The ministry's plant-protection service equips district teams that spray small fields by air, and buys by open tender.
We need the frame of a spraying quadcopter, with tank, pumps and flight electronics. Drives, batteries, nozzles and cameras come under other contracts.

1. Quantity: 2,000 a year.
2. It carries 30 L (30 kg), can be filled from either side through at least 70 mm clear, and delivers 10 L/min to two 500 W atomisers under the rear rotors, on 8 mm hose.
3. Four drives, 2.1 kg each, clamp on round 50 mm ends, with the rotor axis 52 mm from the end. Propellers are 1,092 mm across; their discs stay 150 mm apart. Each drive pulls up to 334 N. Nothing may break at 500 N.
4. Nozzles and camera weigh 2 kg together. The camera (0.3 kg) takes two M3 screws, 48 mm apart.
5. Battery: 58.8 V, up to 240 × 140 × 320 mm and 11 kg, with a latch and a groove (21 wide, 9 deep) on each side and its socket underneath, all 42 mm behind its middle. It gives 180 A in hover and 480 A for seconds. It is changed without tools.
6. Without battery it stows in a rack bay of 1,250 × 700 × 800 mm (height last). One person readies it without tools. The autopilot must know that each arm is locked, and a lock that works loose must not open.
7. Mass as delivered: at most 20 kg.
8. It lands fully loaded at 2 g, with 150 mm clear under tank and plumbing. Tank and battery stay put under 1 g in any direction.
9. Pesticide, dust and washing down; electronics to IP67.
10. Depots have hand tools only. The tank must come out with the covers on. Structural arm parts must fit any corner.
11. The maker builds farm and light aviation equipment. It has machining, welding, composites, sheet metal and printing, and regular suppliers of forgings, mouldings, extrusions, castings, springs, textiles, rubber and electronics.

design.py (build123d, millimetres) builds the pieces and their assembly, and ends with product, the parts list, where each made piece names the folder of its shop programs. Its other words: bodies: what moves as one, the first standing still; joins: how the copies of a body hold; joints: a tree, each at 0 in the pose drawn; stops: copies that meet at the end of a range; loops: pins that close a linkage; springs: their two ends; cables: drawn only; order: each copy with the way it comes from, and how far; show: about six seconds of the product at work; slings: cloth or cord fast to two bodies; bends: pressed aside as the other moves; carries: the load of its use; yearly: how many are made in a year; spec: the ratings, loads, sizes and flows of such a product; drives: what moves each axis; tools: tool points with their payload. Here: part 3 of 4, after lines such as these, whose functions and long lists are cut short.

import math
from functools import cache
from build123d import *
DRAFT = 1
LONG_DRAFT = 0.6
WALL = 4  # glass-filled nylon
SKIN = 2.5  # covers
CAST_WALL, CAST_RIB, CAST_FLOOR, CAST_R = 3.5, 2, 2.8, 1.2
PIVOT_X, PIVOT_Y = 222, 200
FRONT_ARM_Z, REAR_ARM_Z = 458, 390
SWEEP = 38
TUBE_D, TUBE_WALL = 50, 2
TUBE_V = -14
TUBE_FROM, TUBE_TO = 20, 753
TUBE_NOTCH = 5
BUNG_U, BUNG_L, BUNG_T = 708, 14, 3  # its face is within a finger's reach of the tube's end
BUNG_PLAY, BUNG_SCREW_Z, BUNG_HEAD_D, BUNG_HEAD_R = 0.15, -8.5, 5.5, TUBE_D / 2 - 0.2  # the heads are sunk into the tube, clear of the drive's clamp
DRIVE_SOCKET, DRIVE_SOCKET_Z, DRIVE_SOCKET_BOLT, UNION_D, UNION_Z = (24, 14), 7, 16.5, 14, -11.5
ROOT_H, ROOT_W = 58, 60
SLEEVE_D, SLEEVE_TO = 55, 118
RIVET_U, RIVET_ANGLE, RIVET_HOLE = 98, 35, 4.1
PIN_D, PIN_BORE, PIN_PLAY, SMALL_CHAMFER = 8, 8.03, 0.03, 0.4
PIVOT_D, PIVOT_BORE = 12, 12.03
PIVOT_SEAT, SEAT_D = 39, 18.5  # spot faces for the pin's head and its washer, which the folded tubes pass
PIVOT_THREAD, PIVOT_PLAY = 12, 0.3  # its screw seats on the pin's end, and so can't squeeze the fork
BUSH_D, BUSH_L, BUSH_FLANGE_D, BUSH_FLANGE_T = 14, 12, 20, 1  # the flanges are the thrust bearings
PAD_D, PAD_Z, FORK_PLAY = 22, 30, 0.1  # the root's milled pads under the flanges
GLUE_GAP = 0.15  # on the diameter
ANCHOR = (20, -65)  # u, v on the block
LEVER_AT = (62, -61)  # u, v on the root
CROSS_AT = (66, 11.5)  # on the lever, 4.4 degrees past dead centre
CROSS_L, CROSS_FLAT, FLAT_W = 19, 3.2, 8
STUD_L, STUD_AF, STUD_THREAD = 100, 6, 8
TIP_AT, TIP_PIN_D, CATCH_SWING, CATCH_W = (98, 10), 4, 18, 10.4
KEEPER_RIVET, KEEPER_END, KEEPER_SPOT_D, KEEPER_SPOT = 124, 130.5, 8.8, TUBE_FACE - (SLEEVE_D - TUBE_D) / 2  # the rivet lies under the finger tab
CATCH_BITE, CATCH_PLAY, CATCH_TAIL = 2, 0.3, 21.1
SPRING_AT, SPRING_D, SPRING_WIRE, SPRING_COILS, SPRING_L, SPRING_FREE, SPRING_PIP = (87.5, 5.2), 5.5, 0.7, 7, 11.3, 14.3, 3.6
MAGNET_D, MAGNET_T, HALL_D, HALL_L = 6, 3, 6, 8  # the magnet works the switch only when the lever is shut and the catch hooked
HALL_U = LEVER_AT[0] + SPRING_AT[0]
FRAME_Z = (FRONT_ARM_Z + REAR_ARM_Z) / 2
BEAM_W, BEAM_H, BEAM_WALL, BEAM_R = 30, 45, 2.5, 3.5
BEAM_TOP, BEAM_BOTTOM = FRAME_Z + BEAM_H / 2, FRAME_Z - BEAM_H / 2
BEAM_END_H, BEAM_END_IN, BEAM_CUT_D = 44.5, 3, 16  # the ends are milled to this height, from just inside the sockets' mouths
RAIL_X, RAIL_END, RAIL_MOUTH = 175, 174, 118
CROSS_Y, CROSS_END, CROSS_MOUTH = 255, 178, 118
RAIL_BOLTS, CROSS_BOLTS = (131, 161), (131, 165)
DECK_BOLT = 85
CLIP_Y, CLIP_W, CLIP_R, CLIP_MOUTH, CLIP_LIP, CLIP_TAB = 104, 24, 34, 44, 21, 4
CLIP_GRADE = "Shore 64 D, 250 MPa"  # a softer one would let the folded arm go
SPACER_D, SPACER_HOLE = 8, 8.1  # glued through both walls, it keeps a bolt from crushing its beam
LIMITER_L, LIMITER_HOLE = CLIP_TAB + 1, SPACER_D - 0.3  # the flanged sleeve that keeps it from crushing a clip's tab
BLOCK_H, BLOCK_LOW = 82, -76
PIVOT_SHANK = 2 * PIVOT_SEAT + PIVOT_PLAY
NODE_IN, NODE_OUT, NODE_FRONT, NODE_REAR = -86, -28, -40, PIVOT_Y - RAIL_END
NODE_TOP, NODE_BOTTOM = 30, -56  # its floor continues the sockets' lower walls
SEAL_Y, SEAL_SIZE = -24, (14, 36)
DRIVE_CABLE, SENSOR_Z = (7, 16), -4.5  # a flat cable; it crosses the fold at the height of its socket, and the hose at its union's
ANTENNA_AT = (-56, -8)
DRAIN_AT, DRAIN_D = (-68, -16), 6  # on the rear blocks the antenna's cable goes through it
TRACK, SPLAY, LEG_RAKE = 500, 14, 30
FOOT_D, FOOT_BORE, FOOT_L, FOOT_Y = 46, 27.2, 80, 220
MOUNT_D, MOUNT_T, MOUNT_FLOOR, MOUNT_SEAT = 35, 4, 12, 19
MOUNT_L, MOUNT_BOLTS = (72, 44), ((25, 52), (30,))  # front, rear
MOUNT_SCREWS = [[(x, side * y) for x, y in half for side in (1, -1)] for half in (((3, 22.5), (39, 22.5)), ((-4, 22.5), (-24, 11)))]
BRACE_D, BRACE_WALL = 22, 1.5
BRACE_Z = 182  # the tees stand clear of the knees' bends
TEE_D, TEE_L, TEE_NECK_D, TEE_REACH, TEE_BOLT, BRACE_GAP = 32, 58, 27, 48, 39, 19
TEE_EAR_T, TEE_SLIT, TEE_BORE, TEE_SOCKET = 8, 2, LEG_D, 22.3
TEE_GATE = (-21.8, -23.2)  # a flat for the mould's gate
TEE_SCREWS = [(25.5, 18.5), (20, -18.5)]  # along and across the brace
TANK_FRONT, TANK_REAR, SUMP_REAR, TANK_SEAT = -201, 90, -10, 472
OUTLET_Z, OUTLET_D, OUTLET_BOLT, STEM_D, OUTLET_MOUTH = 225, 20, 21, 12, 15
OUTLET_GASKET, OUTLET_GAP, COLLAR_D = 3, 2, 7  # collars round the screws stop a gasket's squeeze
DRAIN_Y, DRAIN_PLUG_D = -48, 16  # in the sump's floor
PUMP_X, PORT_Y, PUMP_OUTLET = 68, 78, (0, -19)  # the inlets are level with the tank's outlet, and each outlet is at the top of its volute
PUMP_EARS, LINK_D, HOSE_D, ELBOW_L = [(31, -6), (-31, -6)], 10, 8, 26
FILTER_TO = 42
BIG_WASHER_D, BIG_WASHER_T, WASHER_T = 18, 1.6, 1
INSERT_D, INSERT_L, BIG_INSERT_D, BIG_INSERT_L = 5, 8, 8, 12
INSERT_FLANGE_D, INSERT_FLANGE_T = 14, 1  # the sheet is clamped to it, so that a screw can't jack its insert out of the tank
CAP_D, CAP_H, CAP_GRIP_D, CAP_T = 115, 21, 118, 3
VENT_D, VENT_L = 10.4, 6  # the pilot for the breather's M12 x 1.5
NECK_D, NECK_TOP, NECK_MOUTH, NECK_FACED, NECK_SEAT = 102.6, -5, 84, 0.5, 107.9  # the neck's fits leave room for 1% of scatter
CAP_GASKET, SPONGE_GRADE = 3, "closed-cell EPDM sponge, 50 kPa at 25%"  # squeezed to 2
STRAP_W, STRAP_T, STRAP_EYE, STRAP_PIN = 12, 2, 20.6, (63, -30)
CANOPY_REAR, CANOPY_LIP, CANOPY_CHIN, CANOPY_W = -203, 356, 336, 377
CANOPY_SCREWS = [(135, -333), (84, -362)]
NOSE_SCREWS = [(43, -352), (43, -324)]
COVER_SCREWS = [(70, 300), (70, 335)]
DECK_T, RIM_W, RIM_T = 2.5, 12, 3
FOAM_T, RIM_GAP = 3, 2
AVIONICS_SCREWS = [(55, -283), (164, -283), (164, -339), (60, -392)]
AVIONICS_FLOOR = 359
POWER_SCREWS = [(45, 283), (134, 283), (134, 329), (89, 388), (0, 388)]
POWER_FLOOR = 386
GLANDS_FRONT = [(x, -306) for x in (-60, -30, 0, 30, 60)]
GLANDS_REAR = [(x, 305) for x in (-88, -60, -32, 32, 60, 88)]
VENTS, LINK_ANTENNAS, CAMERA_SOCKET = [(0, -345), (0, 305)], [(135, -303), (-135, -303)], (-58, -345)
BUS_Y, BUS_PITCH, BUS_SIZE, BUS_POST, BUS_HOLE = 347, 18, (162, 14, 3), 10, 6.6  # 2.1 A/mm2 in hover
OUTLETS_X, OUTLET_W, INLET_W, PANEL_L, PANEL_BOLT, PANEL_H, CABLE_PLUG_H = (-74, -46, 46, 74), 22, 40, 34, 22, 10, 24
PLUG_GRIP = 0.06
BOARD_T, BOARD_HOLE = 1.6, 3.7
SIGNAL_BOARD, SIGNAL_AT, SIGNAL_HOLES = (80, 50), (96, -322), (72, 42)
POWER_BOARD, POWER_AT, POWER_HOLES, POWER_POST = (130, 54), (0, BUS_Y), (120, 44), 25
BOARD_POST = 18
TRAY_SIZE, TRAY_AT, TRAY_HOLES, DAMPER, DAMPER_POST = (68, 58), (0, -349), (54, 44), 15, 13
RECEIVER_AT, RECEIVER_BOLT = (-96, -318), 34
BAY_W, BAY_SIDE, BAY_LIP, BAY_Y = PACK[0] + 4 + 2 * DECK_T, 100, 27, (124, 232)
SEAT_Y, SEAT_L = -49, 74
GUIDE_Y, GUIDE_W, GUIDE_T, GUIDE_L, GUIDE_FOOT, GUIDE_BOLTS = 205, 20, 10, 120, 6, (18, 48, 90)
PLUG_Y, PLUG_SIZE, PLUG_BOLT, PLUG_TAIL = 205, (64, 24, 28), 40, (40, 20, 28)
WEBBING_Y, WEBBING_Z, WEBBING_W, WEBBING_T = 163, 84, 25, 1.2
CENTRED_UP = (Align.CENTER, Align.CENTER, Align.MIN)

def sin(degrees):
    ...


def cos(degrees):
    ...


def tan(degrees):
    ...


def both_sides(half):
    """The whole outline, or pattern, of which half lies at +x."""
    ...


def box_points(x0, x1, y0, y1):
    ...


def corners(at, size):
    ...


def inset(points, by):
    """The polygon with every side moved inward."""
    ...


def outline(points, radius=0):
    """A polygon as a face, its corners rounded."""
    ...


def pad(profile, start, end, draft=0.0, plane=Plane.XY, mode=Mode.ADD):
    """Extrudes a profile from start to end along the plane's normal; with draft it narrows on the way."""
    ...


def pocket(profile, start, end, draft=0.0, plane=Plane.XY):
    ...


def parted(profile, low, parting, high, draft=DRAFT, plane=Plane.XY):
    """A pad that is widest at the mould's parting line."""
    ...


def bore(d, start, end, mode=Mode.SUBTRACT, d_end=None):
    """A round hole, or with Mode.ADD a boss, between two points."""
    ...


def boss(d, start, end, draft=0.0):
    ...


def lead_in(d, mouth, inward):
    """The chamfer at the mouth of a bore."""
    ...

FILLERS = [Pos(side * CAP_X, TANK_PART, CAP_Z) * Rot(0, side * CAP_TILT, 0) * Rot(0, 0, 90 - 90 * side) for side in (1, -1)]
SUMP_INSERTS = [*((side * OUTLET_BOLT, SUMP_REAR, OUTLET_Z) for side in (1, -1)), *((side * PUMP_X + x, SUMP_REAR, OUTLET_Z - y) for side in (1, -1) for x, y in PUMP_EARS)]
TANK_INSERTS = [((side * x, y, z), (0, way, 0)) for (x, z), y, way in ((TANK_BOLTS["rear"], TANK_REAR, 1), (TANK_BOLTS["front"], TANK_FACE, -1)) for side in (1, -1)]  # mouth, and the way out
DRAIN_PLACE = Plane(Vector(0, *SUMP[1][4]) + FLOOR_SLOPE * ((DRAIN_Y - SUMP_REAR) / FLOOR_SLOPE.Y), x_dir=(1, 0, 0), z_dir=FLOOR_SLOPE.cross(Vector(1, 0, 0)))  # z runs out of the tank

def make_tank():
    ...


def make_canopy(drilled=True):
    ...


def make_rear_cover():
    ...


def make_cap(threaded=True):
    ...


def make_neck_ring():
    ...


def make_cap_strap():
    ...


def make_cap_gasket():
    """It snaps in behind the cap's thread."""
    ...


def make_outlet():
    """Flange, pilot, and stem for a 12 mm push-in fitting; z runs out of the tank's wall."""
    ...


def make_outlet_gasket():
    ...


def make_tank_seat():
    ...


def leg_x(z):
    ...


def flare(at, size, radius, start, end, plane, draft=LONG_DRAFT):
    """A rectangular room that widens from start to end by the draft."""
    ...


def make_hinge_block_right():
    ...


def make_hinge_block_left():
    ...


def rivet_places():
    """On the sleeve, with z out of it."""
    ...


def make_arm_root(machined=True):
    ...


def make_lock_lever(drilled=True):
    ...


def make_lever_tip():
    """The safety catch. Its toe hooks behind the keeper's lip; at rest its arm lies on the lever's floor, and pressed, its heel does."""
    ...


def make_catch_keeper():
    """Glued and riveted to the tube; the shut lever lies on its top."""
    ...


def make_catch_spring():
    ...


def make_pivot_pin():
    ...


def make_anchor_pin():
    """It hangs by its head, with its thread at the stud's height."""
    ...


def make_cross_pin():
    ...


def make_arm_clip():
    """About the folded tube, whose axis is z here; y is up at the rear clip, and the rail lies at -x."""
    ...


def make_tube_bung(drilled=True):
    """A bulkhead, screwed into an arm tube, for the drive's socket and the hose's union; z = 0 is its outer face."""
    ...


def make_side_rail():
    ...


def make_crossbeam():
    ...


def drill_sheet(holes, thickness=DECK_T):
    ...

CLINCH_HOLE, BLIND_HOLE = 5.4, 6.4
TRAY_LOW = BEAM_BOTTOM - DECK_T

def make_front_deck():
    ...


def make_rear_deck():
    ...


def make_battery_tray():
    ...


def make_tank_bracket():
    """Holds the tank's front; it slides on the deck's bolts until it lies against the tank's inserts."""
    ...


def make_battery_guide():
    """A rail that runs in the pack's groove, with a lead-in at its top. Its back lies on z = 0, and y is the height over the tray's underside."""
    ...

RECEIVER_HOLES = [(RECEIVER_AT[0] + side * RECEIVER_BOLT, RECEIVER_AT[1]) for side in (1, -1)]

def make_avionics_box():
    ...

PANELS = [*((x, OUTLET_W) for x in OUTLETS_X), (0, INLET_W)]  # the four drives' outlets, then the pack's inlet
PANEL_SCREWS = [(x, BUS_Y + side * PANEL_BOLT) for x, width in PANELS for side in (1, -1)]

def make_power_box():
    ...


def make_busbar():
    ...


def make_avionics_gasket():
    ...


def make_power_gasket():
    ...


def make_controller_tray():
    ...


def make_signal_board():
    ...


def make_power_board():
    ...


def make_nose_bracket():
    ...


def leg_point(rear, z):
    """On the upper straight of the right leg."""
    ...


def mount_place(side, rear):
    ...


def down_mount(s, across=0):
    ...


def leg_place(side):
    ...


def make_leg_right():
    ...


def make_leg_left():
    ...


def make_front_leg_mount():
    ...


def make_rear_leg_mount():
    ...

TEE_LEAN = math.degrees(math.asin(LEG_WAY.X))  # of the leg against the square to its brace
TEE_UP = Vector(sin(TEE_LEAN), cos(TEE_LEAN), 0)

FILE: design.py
def tee_rooms(beyond=0):
    """The cores of the tee, whose brace runs along x and whose leg along TEE_UP. The leg's bore is cored square to the brace, and drilled afterwards."""
    r, halves = TEE_BORE / 2 - 0.2, []
    for way, length in ((1, TEE_L * 0.375), (-1, TEE_L * 0.625)):
        shift = length * tan(TEE_LEAN) / 2
        mouth = Plane(TEE_UP * way * TEE_L / 2, x_dir=(cos(TEE_LEAN), -sin(TEE_LEAN), 0), z_dir=TEE_UP)
        tip = mouth.offset(-way * length) * Pos(way * shift, 0) * Ellipse(r - shift - 0.35, r - shift * 0.62)
        halves.append([Solid.make_loft([tip.wire(), (mouth * Ellipse(r, r)).wire()], ruled=True), lead_in(TEE_BORE, mouth.origin, TEE_UP * -way)])
    depth = TEE_REACH - BRACE_GAP + beyond
    socket = Solid.make_cone(TEE_SOCKET / 2, TEE_SOCKET / 2 + depth * tan(LONG_DRAFT), depth, Plane.YZ.offset(BRACE_GAP))
    slit = flare((0, 0), (TEE_L + 16, TEE_SLIT), 0.5, 8, TEE_REACH + beyond, Plane.YZ)
    throat = Solid.make_cone(BRACE_D / 2 - 1.7, BRACE_D / 2 - 1.5, BRACE_GAP - 5, Plane.YZ.offset(5))
    return halves, [socket, throat, slit]


def make_tee_clamp(drilled=True):
    ends, side = tee_rooms()
    top, bottom = (TEE_UP * (way * (TEE_L / 2 - 1)) + Vector(cos(TEE_LEAN), -sin(TEE_LEAN)) * 14 for way in (1, -1))
    with BuildPart() as tee:
        boss(TEE_D, TEE_UP * (-TEE_L / 2), TEE_UP * (TEE_L / 2))
        boss(TEE_NECK_D, (0, 0, 0), (TEE_REACH, 0, 0))
        pad(outline(box_points(TEE_GATE[0], TEE_GATE[0] + 1.5, TEE_GATE[1] - 1.2, TEE_GATE[1] + 1.2)), -1, 1)
        ears = [(top.X, top.Y), (TEE_SCREWS[0][0] + 3, 23), (TEE_REACH - 1, 12.8), (TEE_REACH - 1, -12.8), (TEE_SCREWS[1][0] + 2, -23.5), (bottom.X, bottom.Y)]
        parted(outline(ears), -TEE_EAR_T / 2, 0, TEE_EAR_T / 2)
        for way in (1, -1):
            boss(9.5, (TEE_BOLT, 0, 0), (TEE_BOLT, 0, way * (TEE_NECK_D / 2 + 0.5)), DRAFT)
        add([*ends[0], *ends[1], *side], mode=Mode.SUBTRACT)
        if drilled:
            bore(TEE_BORE, TEE_UP * -TEE_L, TEE_UP * TEE_L)
        bore(4.3, (TEE_BOLT, 0, -TEE_D), (TEE_BOLT, 0, TEE_D))
        for x, y in TEE_SCREWS:
            bore(3.4, (x, y, -TEE_EAR_T), (x, y, TEE_EAR_T))
    return tee.part


BRACE_HALF, BRACE_HOLE = leg_x(BRACE_Z) - BRACE_GAP, leg_x(BRACE_Z) - TEE_BOLT


def make_brace():
    with BuildPart() as tube:
        with BuildSketch(Plane.YZ):
            Circle(BRACE_D / 2)
            Circle(BRACE_D / 2 - BRACE_WALL, mode=Mode.SUBTRACT)
        extrude(amount=BRACE_HALF, both=True)
        with GridLocations(2 * BRACE_HOLE, 0, 2, 1):
            Hole(2.1)
    return tube.part


def make_foot():
    with BuildPart() as foot:
        with BuildSketch(Plane.XZ) as section:
            half = [(FOOT_D / 2, FOOT_L / 2), (FOOT_BORE / 2 + 0.8, FOOT_L / 2), (FOOT_BORE / 2, FOOT_L / 2 - 9)]
            add(outline([*half, *((r, -z) for r, z in half[::-1])]))
            fillet(section.vertices().group_by(Axis.X)[-1], 6)
            with Locations((FOOT_D / 2, FOOT_L / 6), (FOOT_D / 2, -FOOT_L / 6)):
                Circle(1.6, mode=Mode.SUBTRACT)
        revolve(axis=Axis.Z)
    return foot.part


# ---------------------------------------------------------------- bought parts

def cap_screw(d, length, head_d, head_h, key, domed=False):
    with BuildPart() as screw:
        with BuildSketch(Plane.XZ):
            with BuildLine():
                Polyline((0, head_h), (0, -length), (d * 0.4, -length), (d / 2, d * 0.1 - length), (d / 2, 0), (head_d / 2, 0), (head_d / 2, head_h * (0.15 if domed else 0.9)))
                crown = (key * 0.62 if domed else head_d * 0.45, head_h)
                RadiusArc((head_d / 2, head_h * (0.15 if domed else 0.9)), crown, -head_d * 0.6)
                Line(crown, (0, head_h))
            make_face()
        revolve(axis=Axis.Z)
        with BuildSketch(Plane.XY.offset(head_h)):
            RegularPolygon(key / 2, 6, major_radius=False)
        extrude(amount=-head_h * 0.55, mode=Mode.SUBTRACT)
    return screw.part


def make_button_screw(d, length):
    return cap_screw(d, length, *{3: (5.7, 1.65, 2), 4: (7.6, 2.2, 2.5), 5: (9.5, 2.75, 3), 6: (10.5, 3.3, 4)}[d], domed=True)


def make_tapping_screw(length):
    with BuildPart() as screw:
        boss(6.6, (0, 0, 0), (0, 0, 2.9))
        fillet(screw.edges().sort_by(Axis.Z)[-1], 1.3)
        boss(3.5, (0, 0, 0), (0, 0, 2.8 - length))
        bore(3.5, (0, 0, 2.8 - length), (0, 0, -length), Mode.ADD, 0.7)
        with Locations((0, 0, 2.9)):
            for angle in (0, 90):
                Box(3.6, 0.9, 3, rotation=(0, 0, angle), mode=Mode.SUBTRACT)
    return screw.part


def make_bung_screw():
    """M3 x 8, countersunk; z = 0 is the top of its head."""
    neck = (BUNG_HEAD_D - 3) / 2
    with BuildPart() as screw:
        bore(BUNG_HEAD_D, (0, 0, 0), (0, 0, -neck), Mode.ADD, 3)
        boss(3, (0, 0, -neck), (0, 0, -8))
        with BuildSketch():
            RegularPolygon(0.9, 6, major_radius=False)
        extrude(amount=-1, mode=Mode.SUBTRACT)
    return screw.part


def make_nut(d, across, height, collar=0, flange_d=0):
    with BuildPart() as nut:
        with BuildSketch():
            RegularPolygon(across / 2, 6, major_radius=False)
        extrude(amount=height)
        if collar:
            bore(across * 0.94, (0, 0, height), (0, 0, height + collar), Mode.ADD, across * 0.8)
        if flange_d:
            boss(flange_d, (0, 0, 0), (0, 0, height / 5))
        Hole(d / 2)
    return nut.part


def make_stack(steps, hole=0):
    """A round part from (diameter, from z, to z) steps, with a hole through it."""
    with BuildPart() as part:
        for d, z0, z1 in steps:
            boss(d, (0, 0, z0), (0, 0, z1))
        if hole:
            bore(hole, (0, 0, -200), (0, 0, 200))
    return part.part


def make_dowel(d, length):
    with BuildPart() as pin:
        Cylinder(d / 2, length, align=CENTRED_UP)
        chamfer(pin.edges().filter_by(GeomType.CIRCLE), d / 12)
    return pin.part


def make_arm_tube():
    """Its outer end is the seat of a drive with a 50 mm clamp, which the two notches clock."""
    length = TUBE_TO - TUBE_FROM
    with BuildPart() as tube:
        with BuildSketch(Plane.YZ):
            Circle(TUBE_D / 2)
            Circle(TUBE_D / 2 - TUBE_WALL, mode=Mode.SUBTRACT)
        extrude(amount=length)
        bore(TUBE_NOTCH, (length - 1, -TUBE_D, 0), (length - 1, TUBE_D, 0))
        for place in rivet_places():
            add(Pos(-TUBE_FROM, -TUBE_V) * place * Solid.make_cylinder(RIVET_HOLE / 2, 8, Plane((0, 0, -7))), mode=Mode.SUBTRACT)
        for u, d in ((LEVER_AT[0] + KEEPER_RIVET, RIVET_HOLE), (HALL_U, HALL_D + GLUE_GAP)):  # on the neutral axis
            bore(d, (u - TUBE_FROM, 0, 0), (u - TUBE_FROM, -TUBE_D, 0))
        x, hole = BUNG_U + BUNG_SCREW_Z - TUBE_FROM, 3.2  # for the bulkhead's countersunk screws
        bore(hole, (x, -TUBE_D, 0), (x, TUBE_D, 0))
        for side in (1, -1):
            bore(BUNG_HEAD_D + 2, (x, side * (BUNG_HEAD_R + 1), 0), (x, side * (BUNG_HEAD_R - (BUNG_HEAD_D - hole) / 2), 0), d_end=hole)
    return tube.part


def make_blind_rivet():
    grip = (SLEEVE_D - TUBE_D) / 2 + TUBE_WALL + 0.2
    with BuildPart() as rivet:
        bore(8.4, (0, 0, 0), (0, 0, 1.5), Mode.ADD, 4)
        boss(4, (0, 0, 0), (0, 0, -grip))
        bore(5.8, (0, 0, -grip), (0, 0, -grip - 4), Mode.ADD, 4.3)
        bore(2.4, (0, 0, 0.5), (0, 0, 2))
    return rivet.part


def make_lock_stud():
    with BuildPart() as stud:
        with BuildSketch():
            RegularPolygon(STUD_AF / 2, 6, major_radius=False, rotation=30)
        extrude(amount=STUD_L)
        boss(4, (0, 0, 0), (0, 0, -STUD_THREAD))
        bore(4, (0, 0, STUD_L), (0, 0, STUD_L - STUD_THREAD))
    return stud.part


def make_m12_part(height, d, hole=0, length=8):
    """A gland, vent, socket or antenna for an M12 panel hole: hexagon, body and thread."""
    with BuildPart() as part:
        with BuildSketch():
            RegularPolygon(7.5, 6, major_radius=False)
        extrude(amount=4.5)
        boss(d, (0, 0, 4.5), (0, 0, height))
        fillet(part.edges().sort_by(Axis.Z)[-1], 2.5)
        boss(12, (0, 0, 0), (0, 0, -length))
        if hole:
            Hole(hole / 2)
    return part.part


def make_damper():
    with BuildPart() as damper:
        Cylinder(DAMPER / 2, DAMPER, align=CENTRED_UP)
        boss(4, (0, 0, 0), (0, 0, -6))
        bore(4, (0, 0, DAMPER), (0, 0, DAMPER - 5))
    return damper.part


def make_blind_nut():
    """Clinched into a sheet whose underside is z = 0."""
    with BuildPart() as nut:
        boss(7.9, (0, 0, 0), (0, 0, 11))
        boss(BLIND_HOLE, (0, 0, 0), (0, 0, -0.9))
        bore(4, (0, 0, -0.9), (0, 0, 7))
    return nut.part


def make_cable_seal():
    with BuildPart() as seal:
        for more, z0, z1 in ((4, 0, 2), (0, 0, -WALL), (1.6, -WALL, -WALL - 2)):
            pad(outline(corners((0, 0), [size + more for size in SEAL_SIZE]), SEAL_SIZE[0] / 2 - 1 + more / 2), z0, z1)
        pocket(outline(corners((0, DRIVE_SOCKET_Z), DRIVE_CABLE), 3), 2, -WALL - 2)
        for y, d in ((SENSOR_Z, 3), (UNION_Z, HOSE_D)):
            bore(d, (0, y, 2), (0, y, -WALL - 2))
    return seal.part


def make_drive_socket():
    """z = 0 is the face of its panel."""
    with BuildPart() as socket:
        pad(outline(corners((0, 0), DRIVE_SOCKET), 3), -12, 14)
        pad(outline(corners((0, 0), [size + 2 for size in DRIVE_SOCKET]), 4), 0, 2.5)
        with BuildSketch():
            SlotCenterToCenter(2 * DRIVE_SOCKET_BOLT, 8)
        extrude(amount=2.5)
        pocket(outline(corners((0, 0), [size - 3 for size in DRIVE_SOCKET]), 1.5), 14, 4)
        drill_sheet([((side * DRIVE_SOCKET_BOLT, 0), BOARD_HOLE) for side in (1, -1)], 2.5)
    return socket.part


def make_panel_socket(width):
    """Screwed under the power box's floor, z = 0, with two M6 posts for the busbars inside."""
    with BuildPart() as socket:
        pad(outline(corners((0, 0), (width, PANEL_L)), 3), 0, -PANEL_H)
        pad(outline(corners((0, 0), (11, 2 * PANEL_BOLT + 10)), 3), 0, -3)
        pad(outline(corners((0, 0), (width - 4, PANEL_L - 4)), 2), 0, BUS_POST)
        pocket(outline(corners((0, 0), (width - 6, PANEL_L - 6)), 2), -PANEL_H, 0)
        for side in (1, -1):
            boss(6, (0, side * BUS_PITCH / 2, BUS_POST), (0, side * BUS_PITCH / 2, BUS_POST + 11))
            bore(BOARD_HOLE, (0, side * PANEL_BOLT, 0), (0, side * PANEL_BOLT, -3))
    return socket.part


def make_cable_plug(width):
    """The angled plug of a panel socket; its latch isn't drawn."""
    with BuildPart() as plug:
        pad(outline(corners((0, 0), (width, PANEL_L)), 3), -PANEL_H, -PANEL_H - CABLE_PLUG_H)
        chamfer(plug.edges().group_by(Axis.Z)[0], 2)
        pad(outline(corners((0, 0), (width - 6 + PLUG_GRIP, PANEL_L - 6 + PLUG_GRIP)), 2 + PLUG_GRIP / 2), -PANEL_H, -1)
    return plug.part


def make_pack_strap():
    """Both halves are hitched round the bars over the bay's slots."""
    inner, bar, gap = BAY_W / 2 - DECK_T, WEBBING_Z + 2, 0.05
    with BuildPart() as strap:
        with BuildSketch(Plane.XZ):
            for side in (1, -1):
                eye = box_points(side * (inner - gap), side * (BAY_W / 2 + gap), bar - gap, BAY_SIDE + gap)
                add(outline(inset(eye, -WEBBING_T), WEBBING_T))
                add(outline(eye), mode=Mode.SUBTRACT)
            sag = [(inner - gap, bar + 2), (inner - gap, 20), (inner - 18, DECK_T)]
            add(outline([*both_sides(sag), *both_sides([(x - WEBBING_T, z + (k > 0) * WEBBING_T) for k, (x, z) in enumerate(sag)])[::-1]]))
            add(outline(box_points(-18, 18, DECK_T, DECK_T + 11), 3))
            with Locations((34, DECK_T + 12.5)):
                Circle(12)
        extrude(amount=WEBBING_W / 2, both=True)
    return strap.part


P_CLIP_D, P_CLIP_BAND, P_CLIP_LEG, P_CLIP_BOLT = 22, 2.3, 1.8, 21

def make_p_clip():
    """The bundle runs along y above x = 0; band and lining are drawn as one."""
    r = P_CLIP_D / 2 + P_CLIP_BAND
    with BuildPart() as clip:
        with BuildSketch(Plane.XZ):
            add(outline(box_points(3, P_CLIP_BOLT + 6, 0, P_CLIP_LEG)))
            with Locations((0, r)):
                Circle(r)
                Circle(P_CLIP_D / 2, mode=Mode.SUBTRACT)
        extrude(amount=6, both=True)
        bore(5.3, (P_CLIP_BOLT, 0, 0), (P_CLIP_BOLT, 0, P_CLIP_LEG))
    return clip.part


def make_module(size, ears=0, ear_t=3, hole=4.5, lead=1):
    """A cased unit, with two mounting ears if their distance from its middle is given."""
    with BuildPart() as unit:
        pad(outline(corners((0, 0), size), 3), 0, size[2])
        chamfer(unit.edges().group_by(Axis.Z)[-1], lead)
        if ears:
            pad(outline(corners((0, 0), (2 * ears + 10, 12)), 3), 0, ear_t)
            drill_sheet([((side * ears, 0), hole) for side in (1, -1)], ear_t)
    return unit.part


def make_battery_plug():
    """Stands in a recess of the pack's underside; its leads leave below the tray."""
    case = make_module(PLUG_SIZE, PLUG_BOLT, 4, lead=2.5)
    with BuildPart() as plug:
        add(case)
        for x in (-22, -12, 12, 22):  # blade slots
            pocket(outline(corners((x, 0), (3, 16))), PLUG_SIZE[2], 6)
        pad(outline(corners((0, 0), PLUG_TAIL), 3), 0, -PLUG_TAIL[2])
    return plug.part


def make_pump():
    """Motor with its socket, volute, valve, and push-in ports for 10 and 8 mm tube; z runs out of the tank's wall, and -y is up."""
    x, y = PUMP_OUTLET
    with BuildPart() as pump:
        with BuildSketch():
            with Locations((0, PUMP_EARS[0][1])):
                SlotCenterToCenter(2 * PUMP_EARS[0][0], 12)
        extrude(amount=3)
        boss(44, (0, 0, 0), (0, 0, 42))
        boss(10, (0, 0, 28), (0, -30, 28))
        boss(52, (0, 0, 42), (0, 0, 59))
        boss(LINK_D + 6, (0, 0, 59), (0, 0, 68))
        boss(HOSE_D + 4, (x, y, 59), (x, y, PORT_Y + 2))
        boss(14, (x, y - 3, 66.5), (x, y - 22, 66.5))  # the valve's coil
        bore(46, (0, 0, 45), (0, 0, 56))
        bore(24.2, (0, 0, 8), (0, 0, 38))
        bore(5.05, (0, 0, 3), (0, 0, 45))
        for d, start, end in ((8, (0, 0, 55), (0, 0, 59)), (LINK_D, (0, 0, 59), (0, 0, 68)), (6, (x, y, 55), (x, y, PORT_Y - 8)), (HOSE_D, (x, y, PORT_Y - 8), (x, y, PORT_Y + 2))):
            bore(d, start, end)
        drill_sheet([(p, 5) for p in PUMP_EARS], 3)
    return pump.part


def make_pump_elbow():
    """A plug-in elbow for 10 mm push-in ports, on the pump's axis; its port looks to -x."""
    with BuildPart() as elbow:
        boss(LINK_D, (0, 0, 59), (0, 0, PORT_Y - 8))
        boss(LINK_D + 6, (0, 0, PORT_Y - 8), (0, 0, PORT_Y + 8))
        boss(LINK_D + 4, (0, 0, PORT_Y), (-ELBOW_L, 0, PORT_Y))
        for d, start, end in ((7.6, (0, 0, 59), (0, 0, PORT_Y + 5)), (7, (0, 0, PORT_Y), (12 - ELBOW_L, 0, PORT_Y)), (LINK_D, (12 - ELBOW_L, 0, PORT_Y), (-ELBOW_L, 0, PORT_Y))):
            bore(d, start, end)
    return elbow.part


def make_pump_rotor():
    with BuildPart() as rotor:
        for d, z0, z1 in ((5, 3.1, 46), (23, 9, 37.9), (42, 45.1, 47)):  # shaft, magnets, impeller
            boss(d, (0, 0, z0), (0, 0, z1))
        with BuildSketch(Plane.XY.offset(47)):
            with PolarLocations(13, 6):
                Rectangle(15, 1.6, rotation=30)
        extrude(amount=8)
    return rotor.part


def make_flowmeter():
    """Pushes onto the filter's stem and feeds both pumps; z runs out of the tank's wall, and -y is up."""
    with BuildPart() as meter:
        boss(20, (0, 0, FILTER_TO + 1), (0, 0, 60))
        pad(outline(corners((0, -4), (24, 32)), 3), 60, PORT_Y + 9)
        boss(10, (0, -6, 68), (0, -30, 68))  # its socket
        boss(LINK_D + 4, (-24, 0, PORT_Y), (24, 0, PORT_Y))
        bore(STEM_D, (0, 0, FILTER_TO + 1), (0, 0, FILTER_TO + 15))
        bore(9, (0, 0, FILTER_TO + 15), (0, 0, PORT_Y + 5))
        bore(7, (-24, 0, PORT_Y), (24, 0, PORT_Y))
        for side in (1, -1):
            bore(LINK_D, (side * 12, 0, PORT_Y), (side * 24, 0, PORT_Y))
    return meter.part


def mesh_windows(reach, width, z0, z1):
    for size in ((2 * reach, width), (width, 2 * reach)):
        pocket(outline(corners((0, 0), size)), z0, z1)


def make_outlet_filter():
    """Pushes onto the outlet's stem; its bowl hangs down, at +y. The mesh and the valve that shuts as the bowl comes off aren't drawn."""
    middle = (10 + FILTER_TO) / 2 + 1
    with BuildPart() as strainer:
        pad(outline(corners((0, 0), (28, 28)), 4), 10, FILTER_TO)
        boss(STEM_D, (0, 0, FILTER_TO), (0, 0, FILTER_TO + 15))
        boss(27, (0, 14, middle), (0, 60, middle))
        fillet(strainer.edges().sort_by(Axis.Y)[-1], 5)
        bore(STEM_D + 0.08, (0, 0, 10), (0, 0, 26), d_end=STEM_D - 0.26)
        bore(9, (0, 0, 26), (0, 0, FILTER_TO + 15))
        bore(22, (0, 9, middle), (0, 55, middle))
        bore(7, (0, 0, middle + 5), (0, 9, middle + 5))
    return strainer.part


def make_strainer():
    with BuildPart() as basket:
        boss(NECK_MOUTH + 8, (0, 0, 0), (0, 0, 1))
        bore(NECK_MOUTH - 1, (0, 0, 0), (0, 0, -60), Mode.ADD, 64)
        bore(NECK_MOUTH - 3, (0, 0, 1), (0, 0, -59), d_end=62)
        mesh_windows(NECK_MOUTH, 36, -14, -54)
    return basket.part


# ---------------------------------------------------------------- places

SIDES = (1, -1)
UP, DOWN = (0, 0, 1), (0, 0, -1)
QUARTERS = [(1, 0), (-1, 0), (1, 1), (-1, 1)]  # side and rear of arms 1 to 4
PIVOTS = [Pos(side * PIVOT_X, PIVOT_Y if rear else -PIVOT_Y, REAR_ARM_Z if rear else FRONT_ARM_Z) for side, rear in QUARTERS]
ARMS = [pivot * turn * Rot(0, 0, -SWEEP) for pivot, turn in zip(PIVOTS, (Rot(), Rot(0, 180, 0), Rot(180, 0, 0), Rot(0, 0, 180)))]
LEVERS = [arm * Pos(LEVER_AT) for arm in ARMS]
CROSS_PIN = (LEVER_AT[0] + CROSS_AT[0], LEVER_AT[1] + CROSS_AT[1])
LINK_L = math.dist(ANCHOR, CROSS_PIN)
LINKS = [arm * Pos(ANCHOR) * Rot(0, 0, math.degrees(math.atan2(CROSS_PIN[1] - ANCHOR[1], CROSS_PIN[0] - ANCHOR[0]))) for arm in ARMS]
MOUNTS = [mount_place(side, rear) for side, rear in QUARTERS]
TEES = [Plane((side * p.X, p.Y, p.Z), x_dir=(-side, 0, 0), z_dir=Vector(-side, 0, 0).cross(Vector(0, -tan(LEG_RAKE) if rear else tan(LEG_RAKE), 1))).location
        for side, rear in QUARTERS for p in [leg_point(rear, BRACE_Z)]]
DECK_TOP = BEAM_TOP + DECK_T
SOCKET_TOP, SOCKET_BOTTOM = BEAM_TOP + CAST_WALL, BEAM_BOTTOM - CAST_WALL
TRAY_Z = AVIONICS_FLOOR + DAMPER_POST + DAMPER
POWER_Z, SIGNAL_Z, BUS_Z = POWER_FLOOR + POWER_POST + BOARD_T, AVIONICS_FLOOR + BOARD_POST + BOARD_T, POWER_FLOOR + BUS_POST + BUS_SIZE[2]  # top faces
CONTROLLER, RECEIVER = (42, 54, 16), (54, 44, 15)
GLAND_H, M12_THREAD, UNION_L = 20, 8, 34


def at(point, way=UP):
    """A place whose z points that way."""
    return Plane(tuple(point), z_dir=tuple(way)).location


def level(point, way):
    """A place whose z points that way, and whose y is up."""
    return Plane(tuple(point), x_dir=Vector(UP).cross(Vector(way)), z_dir=tuple(way)).location


def point(place, *local):
    return list((place * Pos(*local)).position) if local else list(place.position)


def way_of(place, *local):
    return list((Location((0, 0, 0), place.orientation) * Pos(*(local or UP))).position)


def on_block(k, x, y, z):
    """A point of the front right block, on block k."""
    side, rear = QUARTERS[k]
    return [side * (PIVOT_X + x), PIVOT_Y - y if rear else y - PIVOT_Y, REAR_ARM_Z - z if rear else FRONT_ARM_Z + z]


def canopy_lip(y):
    return CANOPY_LIP - 1 + (CANOPY_REAR - y) * tan(DRAFT) / 2


def on_tank(x, out=0):
    return Plane((x, SUMP_REAR + out, OUTLET_Z), x_dir=(1, 0, 0), z_dir=(0, 1, 0)).location


# Through bolts: x, y, z under the head, z on the nut
SOCKET_BOLTS = [(side * x, (1 if rear else -1) * y, SOCKET_TOP, SOCKET_BOTTOM) for side, rear in QUARTERS for x, y in (*((RAIL_X, y) for y in RAIL_BOLTS), *((x, CROSS_Y) for x in CROSS_BOLTS))]
CLIP_BOLTS = [(side * RAIL_X, CLIP_Y, BEAM_TOP + LIMITER_L, TRAY_LOW) if rear else (side * RAIL_X, -CLIP_Y, BEAM_TOP, BEAM_BOTTOM - LIMITER_L) for side, rear in QUARTERS]
DECK_BOLTS = [(side * DECK_BOLT, CROSS_Y if rear else -CROSS_Y, DECK_TOP, TRAY_LOW - (P_CLIP_LEG if rear else WASHER_T)) for side, rear in QUARTERS]
FRAME_BOLTS = [*SOCKET_BOLTS, *CLIP_BOLTS, *DECK_BOLTS]
BUNDLE_X, BUNDLE_Z = DECK_BOLT - P_CLIP_BOLT, TRAY_LOW - P_CLIP_D / 2 - P_CLIP_BAND
P_CLIPS = [Plane((side * BUNDLE_X, CROSS_Y, TRAY_LOW), x_dir=(side, 0, 0), z_dir=DOWN).location for side in SIDES]
CLIPS = [Plane((side * (PIVOT_X - TUBE_V), CLIP_Y if rear else -CLIP_Y, FRONT_ARM_Z if rear else REAR_ARM_Z), x_dir=(side, 0, 0), z_dir=(0, -side if rear else side, 0)).location for side, rear in QUARTERS]
GUIDES = [level((side * (BAY_W / 2 - DECK_T), GUIDE_Y, TRAY_LOW), (-side, 0, 0)) for side in SIDES]
ARM_UPS = [round(way_of(arm)[2]) for arm in ARMS]  # -1 where root and lever are used upside down
BUNGS = [level(point(arm, BUNG_U, TUBE_V, 0), way_of(arm, 1, 0, 0)) for arm in ARMS]
KEEPER_RIVETS = [place * at((KEEPER_RIVET, KEEPER_SPOT, 0), (0, -1, 0)) for place in LEVERS]
MOUNT_OUTSIDES = [1 if way_of(mount, 0, 1, 0)[0] * side > 0 else -1 for mount, (side, rear) in zip(MOUNTS, QUARTERS)]  # heads outboard, nuts inboard
MOUNT_BOLT_AT = [(mount * Pos(down_mount(s)), way) for mount, way, (side, rear) in zip(MOUNTS, MOUNT_OUTSIDES, QUARTERS) for s in MOUNT_BOLTS[rear]]
TEE_FRONTS = [1 if way_of(tee)[1] * (1 if rear else -1) > 0 else -1 for tee, (side, rear) in zip(TEES, QUARTERS)]  # heads face away from the middle
RIM_SCREWS = [*both_sides(AVIONICS_SCREWS), *both_sides(POWER_SCREWS)]
TANK_MOUTHS, SUMP_MOUTHS = [at(*insert) for insert in TANK_INSERTS], [at(mouth, (0, 1, 0)) for mouth in SUMP_INSERTS]
PUMPS = [on_tank(side * PUMP_X) for side in SIDES]
PANEL_PLACES = [Pos(x, BUS_Y, POWER_FLOOR) for x, width in PANELS]
GLANDS = [*(at((*p, DECK_TOP)) for p in GLANDS_FRONT), *(at((*p, POWER_FLOOR), DOWN) for p in GLANDS_REAR)]
VENT_PLACES, LINK_PLACES, CAMERA_PLACE = [at((*VENTS[0], DECK_TOP)), at((*VENTS[1], POWER_FLOOR), DOWN)], [at((*p, DECK_TOP)) for p in LINK_ANTENNAS], at((*CAMERA_SOCKET, AVIONICS_FLOOR), DOWN)
M12_PLACES = [*GLANDS[:5], VENT_PLACES[0], *LINK_PLACES, CAMERA_PLACE, *GLANDS[5:], VENT_PLACES[1]]  # front deck, avionics box, power box
INNER_SCREWS = [*((*p, SIGNAL_Z) for p in corners(SIGNAL_AT, SIGNAL_HOLES)), *((*p, POWER_Z) for p in corners(POWER_AT, POWER_HOLES)), *((*p, AVIONICS_FLOOR + BOARD_POST + 3) for p in RECEIVER_HOLES)]

if __name__ == "__main__":
    block_right, block_left, root, lever, tip, tube = make_hinge_block_right(), make_hinge_block_left(), make_arm_root(), make_lock_lever(), make_lever_tip(), make_arm_tube()
    rail, crossbeam, clip, seat, guide = make_side_rail(), make_crossbeam(), make_arm_clip(), make_tank_seat(), make_battery_guide()
    front_mount, rear_mount, tee, foot = make_front_leg_mount(), make_rear_leg_mount(), make_tee_clamp(), make_foot()
    pivot_pin, anchor_pin, cross_pin, stud, bung, bung_screw = make_pivot_pin(), make_anchor_pin(), make_cross_pin(), make_lock_stud(), make_tube_bung(), make_bung_screw()
    keeper, catch_spring, busbar, rivet = make_catch_keeper(), make_catch_spring(), make_busbar(), make_blind_rivet()
    cap, ring, strap, cap_gasket, strainer = make_cap(), make_neck_ring(), make_cap_strap(), make_cap_gasket(), make_strainer()
    pump, pump_rotor, elbow = make_pump(), make_pump_rotor(), make_pump_elbow()
    m3x14, m4x6, m4x8, m4x10, m4x12, m4x35, m4x45 = (make_button_screw(*size) for size in ((3, 14), (4, 6), (4, 8), (4, 10), (4, 12), (4, 35), (4, 45)))
    m5x60, m6x12, m6x16 = (make_button_screw(*size) for size in ((5, 60), (6, 12), (6, 16)))
    mount_screw, tapping, short_tapping = cap_screw(4, 12, 7, 4, 3), make_tapping_screw(13), make_tapping_screw(9.5)
    m3_nut, m4_nut, m5_nut, m6_nut, m12_nut = make_nut(3, 5.5, 2.4, 1.6), make_nut(4, 7, 3.2, 1.8), make_nut(5, 8, 4.7, 1.5), make_nut(6, 10, 6, flange_d=14.2), make_nut(12, 17, 5)
    insert, big_insert = make_stack([(INSERT_D, 0, -INSERT_L)], 4), make_stack([(BIG_INSERT_D, 0, -BIG_INSERT_L), (INSERT_FLANGE_D, 0, INSERT_FLANGE_T)], 6)
    clinch_nut, blind_nut = make_stack([(7.9, 0, 2), (CLINCH_HOLE, 0, -0.9)], 4), make_blind_nut()
    washer, big_washer = make_stack([(10, 0, WASHER_T)], 5.3), make_stack([(BIG_WASHER_D, 0, BIG_WASHER_T)], 6.4)
    bush = make_stack([(BUSH_FLANGE_D, 0, BUSH_FLANGE_T), (BUSH_D, 0, BUSH_FLANGE_T - BUSH_L)], PIVOT_D)
    magnet, hall, seal, p_clip = make_dowel(MAGNET_D, MAGNET_T), make_dowel(HALL_D, HALL_L), make_cable_seal(), make_p_clip()
    breather = make_stack([(24, STRAP_T + 0.3, STRAP_T + 3.3), (20, 0, STRAP_T + 0.3), (12, -VENT_L, 0)], 4)
    antenna, spacer, limiter = make_stack([(4, -7, 0), (12, 0, 30), (26, 30, 80)]), make_stack([(SPACER_D, 0, BEAM_H)], 5.3), make_stack([(SPACER_D, 0, CLIP_TAB), (13, CLIP_TAB, LIMITER_L)], 5.3)
    socket_spacer = make_stack([(SPACER_D, -BEAM_END_H / 2, BEAM_END_H / 2)], 5.3)
    lever_pin, tip_pin, strap_pin, damper, brace = make_dowel(PIN_D, 24), make_dowel(TIP_PIN_D, 16), make_dowel(3, 18), make_damper(), make_brace()
    gland, vent, link_antenna = make_m12_part(GLAND_H, 15, 6, M12_THREAD), make_m12_part(9, 14, 0, M12_THREAD), make_m12_part(50, 10, 0, M12_THREAD)
    socket, outlet_socket, outlet_plug = make_drive_socket(), make_panel_socket(OUTLET_W), make_cable_plug(OUTLET_W)
    grommet = make_stack([(9.5, 0, 1.5), (DRAIN_D + 0.2, 0, 0.6 - WALL), (9.5, 0.6 - WALL, -0.9 - WALL)], 3)
    union, blank = make_stack([(UNION_D, -UNION_L / 2, UNION_L / 2)], HOSE_D), make_stack([(UNION_D, 0, -8), (17, 0, 1.5)])
    assembly = Compound(children=[
        PIVOTS[0] * block_right,  # Hinge block right-1
        PIVOTS[1] * block_left,  # Hinge block left-1
        PIVOTS[2] * Rot(180, 0, 0) * block_right,  # Hinge block right-2
        PIVOTS[3] * Rot(180, 0, 0) * block_left,  # Hinge block left-2
        *[Pos(side * RAIL_X, 0, FRAME_Z) * Rot(0, 0, 90) * rail for side in SIDES],  # Side rail
        *[Pos(0, -side * CROSS_Y, FRAME_Z) * crossbeam for side in SIDES],  # Crossbeam
        *[Pos(x, y, FRAME_Z) * socket_spacer for x, y, top, bottom in SOCKET_BOLTS],  # Socket spacer
        *[Pos(x, y, BEAM_BOTTOM) * spacer for x, y, top, bottom in (*CLIP_BOLTS, *DECK_BOLTS)],  # Beam spacer
        *[Pos(x, y, top) * m5x60 for x, y, top, bottom in FRAME_BOLTS],  # Frame bolt
        *[at((x, y, bottom), DOWN) * m5_nut for x, y, top, bottom in FRAME_BOLTS],  # Frame nut
        *[level(on_block(k, NODE_OUT, SEAL_Y, 0), (side, 0, 0)) * seal for k, (side, rear) in enumerate(QUARTERS)],  # Cable seal
        *[at(on_block(k, *DRAIN_AT, NODE_BOTTOM - WALL)) * grommet for k in (2, 3)],  # Antenna grommet
        *[place * clip for place in CLIPS],  # Arm clip
        *[at((x, y, BEAM_TOP) if rear else (x, y, BEAM_BOTTOM), UP if rear else DOWN) * limiter for (x, y, top, bottom), (side, rear) in zip(CLIP_BOLTS, QUARTERS)],  # Clip sleeve
        *[place * p_clip for place in P_CLIPS],  # Cable clip
        *[Pos(side * RAIL_X, SEAT_Y, BEAM_TOP) * seat for side in SIDES],  # Tank seat
        Pos(0, 0, TRAY_LOW) * make_tank_bracket(),  # Tank bracket-1
        *[Pos(x, y, bottom) * washer for x, y, top, bottom in DECK_BOLTS[:2]],  # Bracket washer
        # Battery bay
        Pos(0, 0, TRAY_LOW) * make_battery_tray(),  # Battery tray-1
        *[place * guide for place in GUIDES],  # Battery guide
        *[place * Pos(0, y, 3) * m4x8 for place in GUIDES for y in GUIDE_BOLTS],  # Guide screw
        *[place * at((0, y, -DECK_T), DOWN) * clinch_nut for place in GUIDES for y in GUIDE_BOLTS],  # Guide nut
        Pos(0, WEBBING_Y, TRAY_LOW) * make_pack_strap(),  # Pack strap-1
        Pos(0, PLUG_Y, BEAM_BOTTOM) * make_battery_plug(),  # Battery plug-1
        *[Pos(side * PLUG_BOLT, PLUG_Y, BEAM_BOTTOM + 4) * m4x10 for side in SIDES],  # Plug screw
        *[at((side * PLUG_BOLT, PLUG_Y, TRAY_LOW), DOWN) * clinch_nut for side in SIDES],  # Plug nut
        # Arms
        *[arm * root for arm in ARMS],  # Arm root
        *[arm * Pos(TUBE_FROM, TUBE_V) * tube for arm in ARMS],  # Arm tube
        *[arm * place * rivet for arm in ARMS for place in rivet_places()],  # Tube rivet
        *[pivot * at((0, 0, way * PAD_Z), (0, 0, way)) * bush for pivot in PIVOTS for way in SIDES],  # Pivot bush
        *[pivot * Pos(0, 0, PIVOT_SEAT) * pivot_pin for pivot in PIVOTS],  # Pivot pin
        *[pivot * at((0, 0, PIVOT_SEAT - PIVOT_SHANK), DOWN) * big_washer for pivot in PIVOTS],  # Pivot washer
        *[pivot * at((0, 0, PIVOT_SEAT - PIVOT_SHANK - BIG_WASHER_T), DOWN) * m6x12 for pivot in PIVOTS],  # Pivot screw
        *[place * bung for place in BUNGS],  # Tube bung
        *[place * Pos(0, DRIVE_SOCKET_Z) * socket for place in BUNGS],  # Drive socket
        *[place * Pos(side * DRIVE_SOCKET_BOLT, DRIVE_SOCKET_Z, 2.5) * short_tapping for place in BUNGS for side in SIDES],  # Socket screw
        *[place * at((side * BUNG_HEAD_R, 0, BUNG_SCREW_Z), (side, 0, 0)) * bung_screw for place in BUNGS for side in SIDES],  # Bung screw
        *[place * Pos(0, UNION_Z) * blank for place in BUNGS[:2]],  # Union blank
        *[place * Pos(0, UNION_Z) * union for place in BUNGS[2:]],  # Hose union
        # Locks
        *[place * lever for place in LEVERS],  # Lock lever
        *[place * at((0, 0, way * (ROOT_H / 2 - 24 + 0.2)), (0, 0, way)) * lever_pin for place in LEVERS for way in SIDES],  # Lever pin
        *[link * Rot(90 - 90 * up, 0, 0) * anchor_pin for link, up in zip(LINKS, ARM_UPS)],  # Anchor pin
        *[link * Pos(LINK_L, 0) * cross_pin for link in LINKS],  # Cross pin
        *[link * Plane.YZ.offset(LINK_L - CROSS_FLAT - STUD_L).location * stud for link in LINKS],  # Lock stud
        *[link * Plane.YZ.offset(LINK_L + CROSS_FLAT).location * m4x12 for link in LINKS],  # Stud screw
        *[place * tip for place in LEVERS],  # Lever tip
        *[place * Pos(*TIP_AT, -8) * tip_pin for place in LEVERS],  # Tip pin
        *[place * at((*SPRING_AT, 0), (0, 1, 0)) * catch_spring for place in LEVERS],  # Catch spring
        *[place * at((SPRING_AT[0], CATCH_TAIL, 0), (0, -1, 0)) * magnet for place in LEVERS],  # Catch magnet
        *[place * keeper for place in LEVERS],  # Catch keeper
        *[place * rivet for place in KEEPER_RIVETS],  # Keeper rivet
        *[arm * at((HALL_U, TUBE_V - TUBE_D / 2, 0), (0, 1, 0)) * hall for arm in ARMS],  # Lock sensor
        # Landing gear
        leg_place(1) * make_leg_right(),  # Leg right-1
        leg_place(-1) * make_leg_left(),  # Leg left-1
        *[at((side * TRACK / 2, FOOT_Y if rear else -FOOT_Y, FOOT_D / 2), (0, 1, 0)) * foot for side, rear in QUARTERS],  # Foot
        *[place * front_mount for place in MOUNTS[:2]],  # Front leg mount
        *[place * rear_mount for place in MOUNTS[2:]],  # Rear leg mount
        *[mount * at((*p, -MOUNT_T - 0.25), DOWN) * mount_screw for mount, (side, rear) in zip(MOUNTS, QUARTERS) for p in MOUNT_SCREWS[rear]],  # Mount screw
        *[place * at((0, way * MOUNT_SEAT, 0), (0, way, 0)) * m4x45 for place, way in MOUNT_BOLT_AT],  # Leg bolt
        *[place * at((0, -way * MOUNT_SEAT, 0), (0, -way, 0)) * m4_nut for place, way in MOUNT_BOLT_AT],  # Leg nut
        *[place * tee for place in TEES],  # Tee clamp
        *[place * at((TEE_BOLT, 0, way * (TEE_NECK_D / 2 + 0.5)), (0, 0, way)) * m4x35 for place, way in zip(TEES, TEE_FRONTS)],  # Brace bolt
        *[place * at((TEE_BOLT, 0, -way * (TEE_NECK_D / 2 + 0.5)), (0, 0, -way)) * m4_nut for place, way in zip(TEES, TEE_FRONTS)],  # Brace nut
        *[place * at((*p, way * TEE_EAR_T / 2), (0, 0, way)) * m3x14 for place, way in zip(TEES, TEE_FRONTS) for p in TEE_SCREWS],  # Clamp screw
        *[place * at((*p, -way * TEE_EAR_T / 2), (0, 0, -way)) * m3_nut for place, way in zip(TEES, TEE_FRONTS) for p in TEE_SCREWS],  # Clamp nut
        *[place * Pos(leg_x(BRACE_Z), 0) * brace for place in TEES[::2]],  # Brace
        # Tank and plumbing
        Pos() * make_tank(),  # Tank-1
        *[place * big_insert for place in TANK_MOUTHS],  # Tank insert
        *[place * Pos(0, 0, INSERT_FLANGE_T + DECK_T) * big_washer for place in TANK_MOUTHS],  # Tank washer
        *[place * Pos(0, 0, INSERT_FLANGE_T + DECK_T + BIG_WASHER_T) * m6x16 for place in TANK_MOUTHS],  # Tank screw
        *[place * insert for place in SUMP_MOUTHS],  # Sump insert
        *[place * Pos(0, 0, 4 + OUTLET_GAP) * m4x12 for place in SUMP_MOUTHS[:2]],  # Outlet screw
        *[place * Pos(0, 0, 3) * m4x10 for place in SUMP_MOUTHS[2:]],  # Pump screw
        DRAIN_PLACE.location * make_stack([(DRAIN_PLUG_D + 0.6, 0, -10), (24, 0, 4), (14, 4, 14)]),  # Drain plug-1
        on_tank(0) * make_outlet_gasket(),  # Outlet gasket-1
        on_tank(0, OUTLET_GAP) * make_outlet(),  # Outlet-1
        on_tank(0) * make_outlet_filter(),  # Outlet filter-1
        on_tank(0) * make_flowmeter(),  # Flowmeter-1
        *[place * pump for place in PUMPS],  # Pump
        *[place * pump_rotor for place in PUMPS],  # Pump rotor
        *[place * Rot(0, 0, 90 - 90 * side) * elbow for place, side in zip(PUMPS, SIDES)],  # Pump elbow
        *[filler * ring for filler in FILLERS],  # Neck ring
        *[filler * Pos(0, 0, NECK_TOP) * strainer for filler in FILLERS],  # Strainer
        *[filler * cap for filler in FILLERS],  # Cap
        *[filler * Pos(0, 0, -CAP_T - CAP_GASKET) * cap_gasket for filler in FILLERS],  # Cap gasket
        *[filler * breather for filler in FILLERS],  # Breather
        *[filler * strap for filler in FILLERS],  # Cap strap
        *[filler * at((STRAP_PIN[0], -9, STRAP_PIN[1]), (0, 1, 0)) * strap_pin for filler in FILLERS],  # Strap pin
        # Electronics
        Pos(0, 0, BEAM_TOP) * make_front_deck(),  # Front deck-1
        Pos(0, 0, BEAM_TOP) * make_rear_deck(),  # Rear deck-1
        *[Pos(*p, DECK_TOP) * clinch_nut for p in RIM_SCREWS],  # Deck nut
        *[at((*p, BEAM_TOP), DOWN) * blind_nut for p in both_sides(COVER_SCREWS)],  # Blind nut
        Pos(0, 0, BEAM_TOP - RIM_GAP) * make_avionics_gasket(),  # Avionics gasket-1
        Pos(0, 0, BEAM_TOP - RIM_GAP) * make_power_gasket(),  # Power gasket-1
        Pos(0, 0, AVIONICS_FLOOR) * make_avionics_box(),  # Avionics box-1
        Pos(0, 0, POWER_FLOOR) * make_power_box(),  # Power box-1
        *[at((*p, BEAM_TOP - RIM_GAP - RIM_T), DOWN) * m4x10 for p in RIM_SCREWS],  # Rim screw
        *[place * gland for place in GLANDS],  # Gland
        *[place * vent for place in VENT_PLACES],  # Box vent
        *[place * link_antenna for place in LINK_PLACES],  # Link antenna
        CAMERA_PLACE * make_m12_part(14, 12, 0, M12_THREAD),  # Camera socket-1
        *[place * at((0, 0, -DECK_T), DOWN) * m12_nut for place in M12_PLACES],  # Panel nut
        *[place * outlet_socket for place in PANEL_PLACES[:4]],  # Drive outlet
        *[place * outlet_plug for place in PANEL_PLACES[:4]],  # Drive plug
        PANEL_PLACES[4] * make_panel_socket(INLET_W),  # Pack inlet-1
        PANEL_PLACES[4] * make_cable_plug(INLET_W),  # Pack lead plug-1
        *[at((*p, POWER_FLOOR - 3), DOWN) * tapping for p in PANEL_SCREWS],  # Panel screw
        *[Pos(0, BUS_Y + side * BUS_PITCH / 2, POWER_FLOOR + BUS_POST) * busbar for side in SIDES],  # Busbar
        *[Pos(x, BUS_Y + side * BUS_PITCH / 2, BUS_Z) * m6_nut for x, width in PANELS for side in SIDES],  # Busbar nut
        Pos(*SIGNAL_AT, SIGNAL_Z - BOARD_T) * make_signal_board(),  # Signal board-1
        Pos(*POWER_AT, POWER_Z - BOARD_T) * make_power_board(),  # Power board-1
        Pos(*RECEIVER_AT, AVIONICS_FLOOR + BOARD_POST) * make_module(RECEIVER, RECEIVER_BOLT, hole=3.7),  # Receiver-1
        *[Pos(p) * tapping for p in INNER_SCREWS],  # Board screw
        *[Pos(*p, TRAY_Z - DAMPER) * insert for p in corners(TRAY_AT, TRAY_HOLES)],  # Damper insert
        *[Pos(*p, TRAY_Z - DAMPER) * damper for p in corners(TRAY_AT, TRAY_HOLES)],  # Damper
        *[Pos(*p, TRAY_Z + DECK_T) * m4x6 for p in corners(TRAY_AT, TRAY_HOLES)],  # Damper screw
        Pos(*TRAY_AT, TRAY_Z) * make_controller_tray(),  # Controller tray-1
        Pos(*TRAY_AT, TRAY_Z + DECK_T) * make_module(CONTROLLER),  # Flight controller-1
        *[at(on_block(k, *ANTENNA_AT, BLOCK_LOW)) * antenna for k in (2, 3)],  # Antenna
        # Covers
        Pos() * make_nose_bracket(),  # Nose bracket-1
        *[at((*p, AVIONICS_FLOOR - 3), DOWN) * tapping for p in both_sides(NOSE_SCREWS)],  # Nose screw
        Pos() * make_canopy(),  # Canopy-1

        *[at((x, y, canopy_lip(y) - 0.03), DOWN) * tapping for x, y in both_sides(CANOPY_SCREWS)],  # Canopy screw
        Pos() * make_rear_cover(),  # Rear cover-1
        *[Pos(*p, DECK_TOP + SKIN) * m4x10 for p in both_sides(COVER_SCREWS)],  # Cover screw
    ])


# ---------------------------------------------------------------- product

def made(name, material, finish, **more):
    return {name: {"folder": name.lower().replace(" ", "_"), "material": material, "finish": finish, **more}}


def bought(names, what, finish="stainless steel", **more):
    return {name: {"bought": what, "finish": finish, **more} for name in names.split(", ")}


def thread(male, d, pitch, z0, z1):
    return {"male": male, "d": d, "pitch": pitch, "from": [0, 0, z0], "to": [0, 0, z1]}


def copies(name, *numbers):
    return [f"{name}-{n}" for n in numbers]


def pair(name, k):
    """The two copies that belong to arm or corner k."""
    return copies(name, 2 * k + 1, 2 * k + 2)


def span(name, first, last):
    return copies(name, *range(first, last + 1))


def put(names, way=None, travel=30, **more):
    return {"put": [names] if isinstance(names, str) else names, **({"from": list(way), "travel": travel} if way else {}), **more}


def group(name, *steps):
    return {"group": name, "steps": list(steps)}


NYLON, DIE_CAST, SHEET = "PA6-GF30", "aluminium A380", "aluminium 5052-H32"
BLACK, GREY, ANODISED, COATED = "#262626 plastic", "#8e8e8e plastic", "#2c2c2e anodised", "#262626 paint"
PUMP_UNIT = "impeller pump with brushless motor, controller, keyed socket and solenoid outlet valve, 60 V 30 W, 8 L/min"
M12 = [thread(True, 12, 1.5, 0, -M12_THREAD)]
BUS_POSTS = [{**thread(True, 6, 1, 0, 0), "from": [0, side * BUS_PITCH / 2, BUS_POST], "to": [0, side * BUS_PITCH / 2, BUS_POST + 11]} for side in SIDES]
PIECES = {
    **made("Hinge block right", DIE_CAST, COATED), **made("Hinge block left", DIE_CAST, COATED), **made("Arm root", DIE_CAST, COATED),
    **made("Lock lever", NYLON, BLACK), **made("Lever tip", NYLON, BLACK), **made("Catch keeper", NYLON, BLACK), **made("Catch spring", "stainless steel 304", "stainless steel"),
    **made("Tube bung", NYLON, BLACK), **made("Arm clip", "TPU", BLACK, grade=CLIP_GRADE),
    **made("Pivot pin", "stainless steel 420", "stainless steel", threads=[thread(False, 6, 1, -PIVOT_SHANK, PIVOT_THREAD - PIVOT_SHANK)]),
    **made("Anchor pin", "stainless steel 420", "stainless steel", threads=[{**thread(False, 4, 0.7, 0, 0), "from": [PIN_D / 2, 0, 0], "to": [-PIN_D / 2, 0, 0]}]),
    **made("Cross pin", "stainless steel 420", "stainless steel"),
    **made("Side rail", "aluminium 6061-T6", ANODISED), **made("Crossbeam", "aluminium 6061-T6", ANODISED),
    **made("Front deck", SHEET, ANODISED), **made("Rear deck", SHEET, ANODISED), **made("Battery tray", SHEET, ANODISED), **made("Tank bracket", SHEET, ANODISED),
    **made("Controller tray", SHEET, ANODISED), **made("Battery guide", NYLON, BLACK), **made("Tank seat", "rubber EPDM", "black rubber"),
    **made("Leg right", "aluminium 6061-T6", ANODISED), **made("Leg left", "aluminium 6061-T6", ANODISED), **made("Brace", "aluminium 6063-T6", ANODISED),
    **made("Front leg mount", DIE_CAST, COATED), **made("Rear leg mount", DIE_CAST, COATED), **made("Tee clamp", NYLON, BLACK), **made("Foot", "rubber EPDM", "black rubber"),
    **made("Tank", "HDPE", "#f2f2f0 plastic"), **made("Cap", "PP", BLACK), **made("Neck ring", "PP", BLACK), **made("Cap strap", "TPU", BLACK),
    **made("Cap gasket", "foam", "black rubber", grade=SPONGE_GRADE), **made("Outlet", "PP", BLACK), **made("Outlet gasket", "foam", "black rubber", grade=SPONGE_GRADE),
    **made("Canopy", "ASA", GREY), **made("Rear cover", "ASA", GREY), **made("Nose bracket", NYLON, BLACK),
    **made("Avionics box", "PC-ABS V0", BLACK), **made("Power box", "PC-ABS V0", BLACK), **made("Avionics gasket", "foam", "black rubber"), **made("Power gasket", "foam", "black rubber"),
    **made("Busbar", "copper", "tin-plated copper"), **made("Signal board", "FR4", "green"), **made("Power board", "FR4", "green"),
    **bought("Arm tube", "carbon fibre tube 50 x 46, 3K twill, cut to 733, notched, drilled and countersunk", "#303032 plastic", material="carbon fibre epoxy", grams=342),
    **bought("Frame bolt", "ISO7380 M5x60"), **bought("Frame nut", "ISO7040 M5"), **bought("Bracket washer", "ISO7089 M5"),
    **bought("Leg bolt", "ISO7380 M4x45"), **bought("Brace bolt", "ISO7380 M4x35"), **bought("Leg nut, Brace nut", "ISO10511 M4"),
    **bought("Clamp screw", "ISO7380 M3x14"), **bought("Clamp nut", "ISO10511 M3"),
    # These machine screws and the antennas go in with threadlocker
    **bought("Mount screw", "ISO4762 M4x12"), **bought("Stud screw, Outlet screw", "ISO7380 M4x12"), **bought("Guide screw", "ISO7380 M4x8"),
    **bought("Pump screw, Rim screw, Plug screw, Cover screw", "ISO7380 M4x10"), **bought("Damper screw", "ISO7380 M4x6"),
    **bought("Pivot screw", "ISO7380 M6x12"), **bought("Tank screw", "ISO7380 M6x16"),
    **bought("Pivot washer, Tank washer", "large washer ISO7093 M6, 18 x 1.6, stainless", material="stainless steel 304", grams=2.8),
    **bought("Board screw, Nose screw, Canopy screw, Panel screw", "TAPPING 3.5x13"), **bought("Socket screw", "TAPPING 3.5x9.5"),
    **bought("Bung screw", "countersunk screw M3 x 8, head 5.5, six-lobe socket, stainless", material="stainless steel 304", grams=0.5, threads=[thread(True, 3, 0.5, -1.8, -8)]),
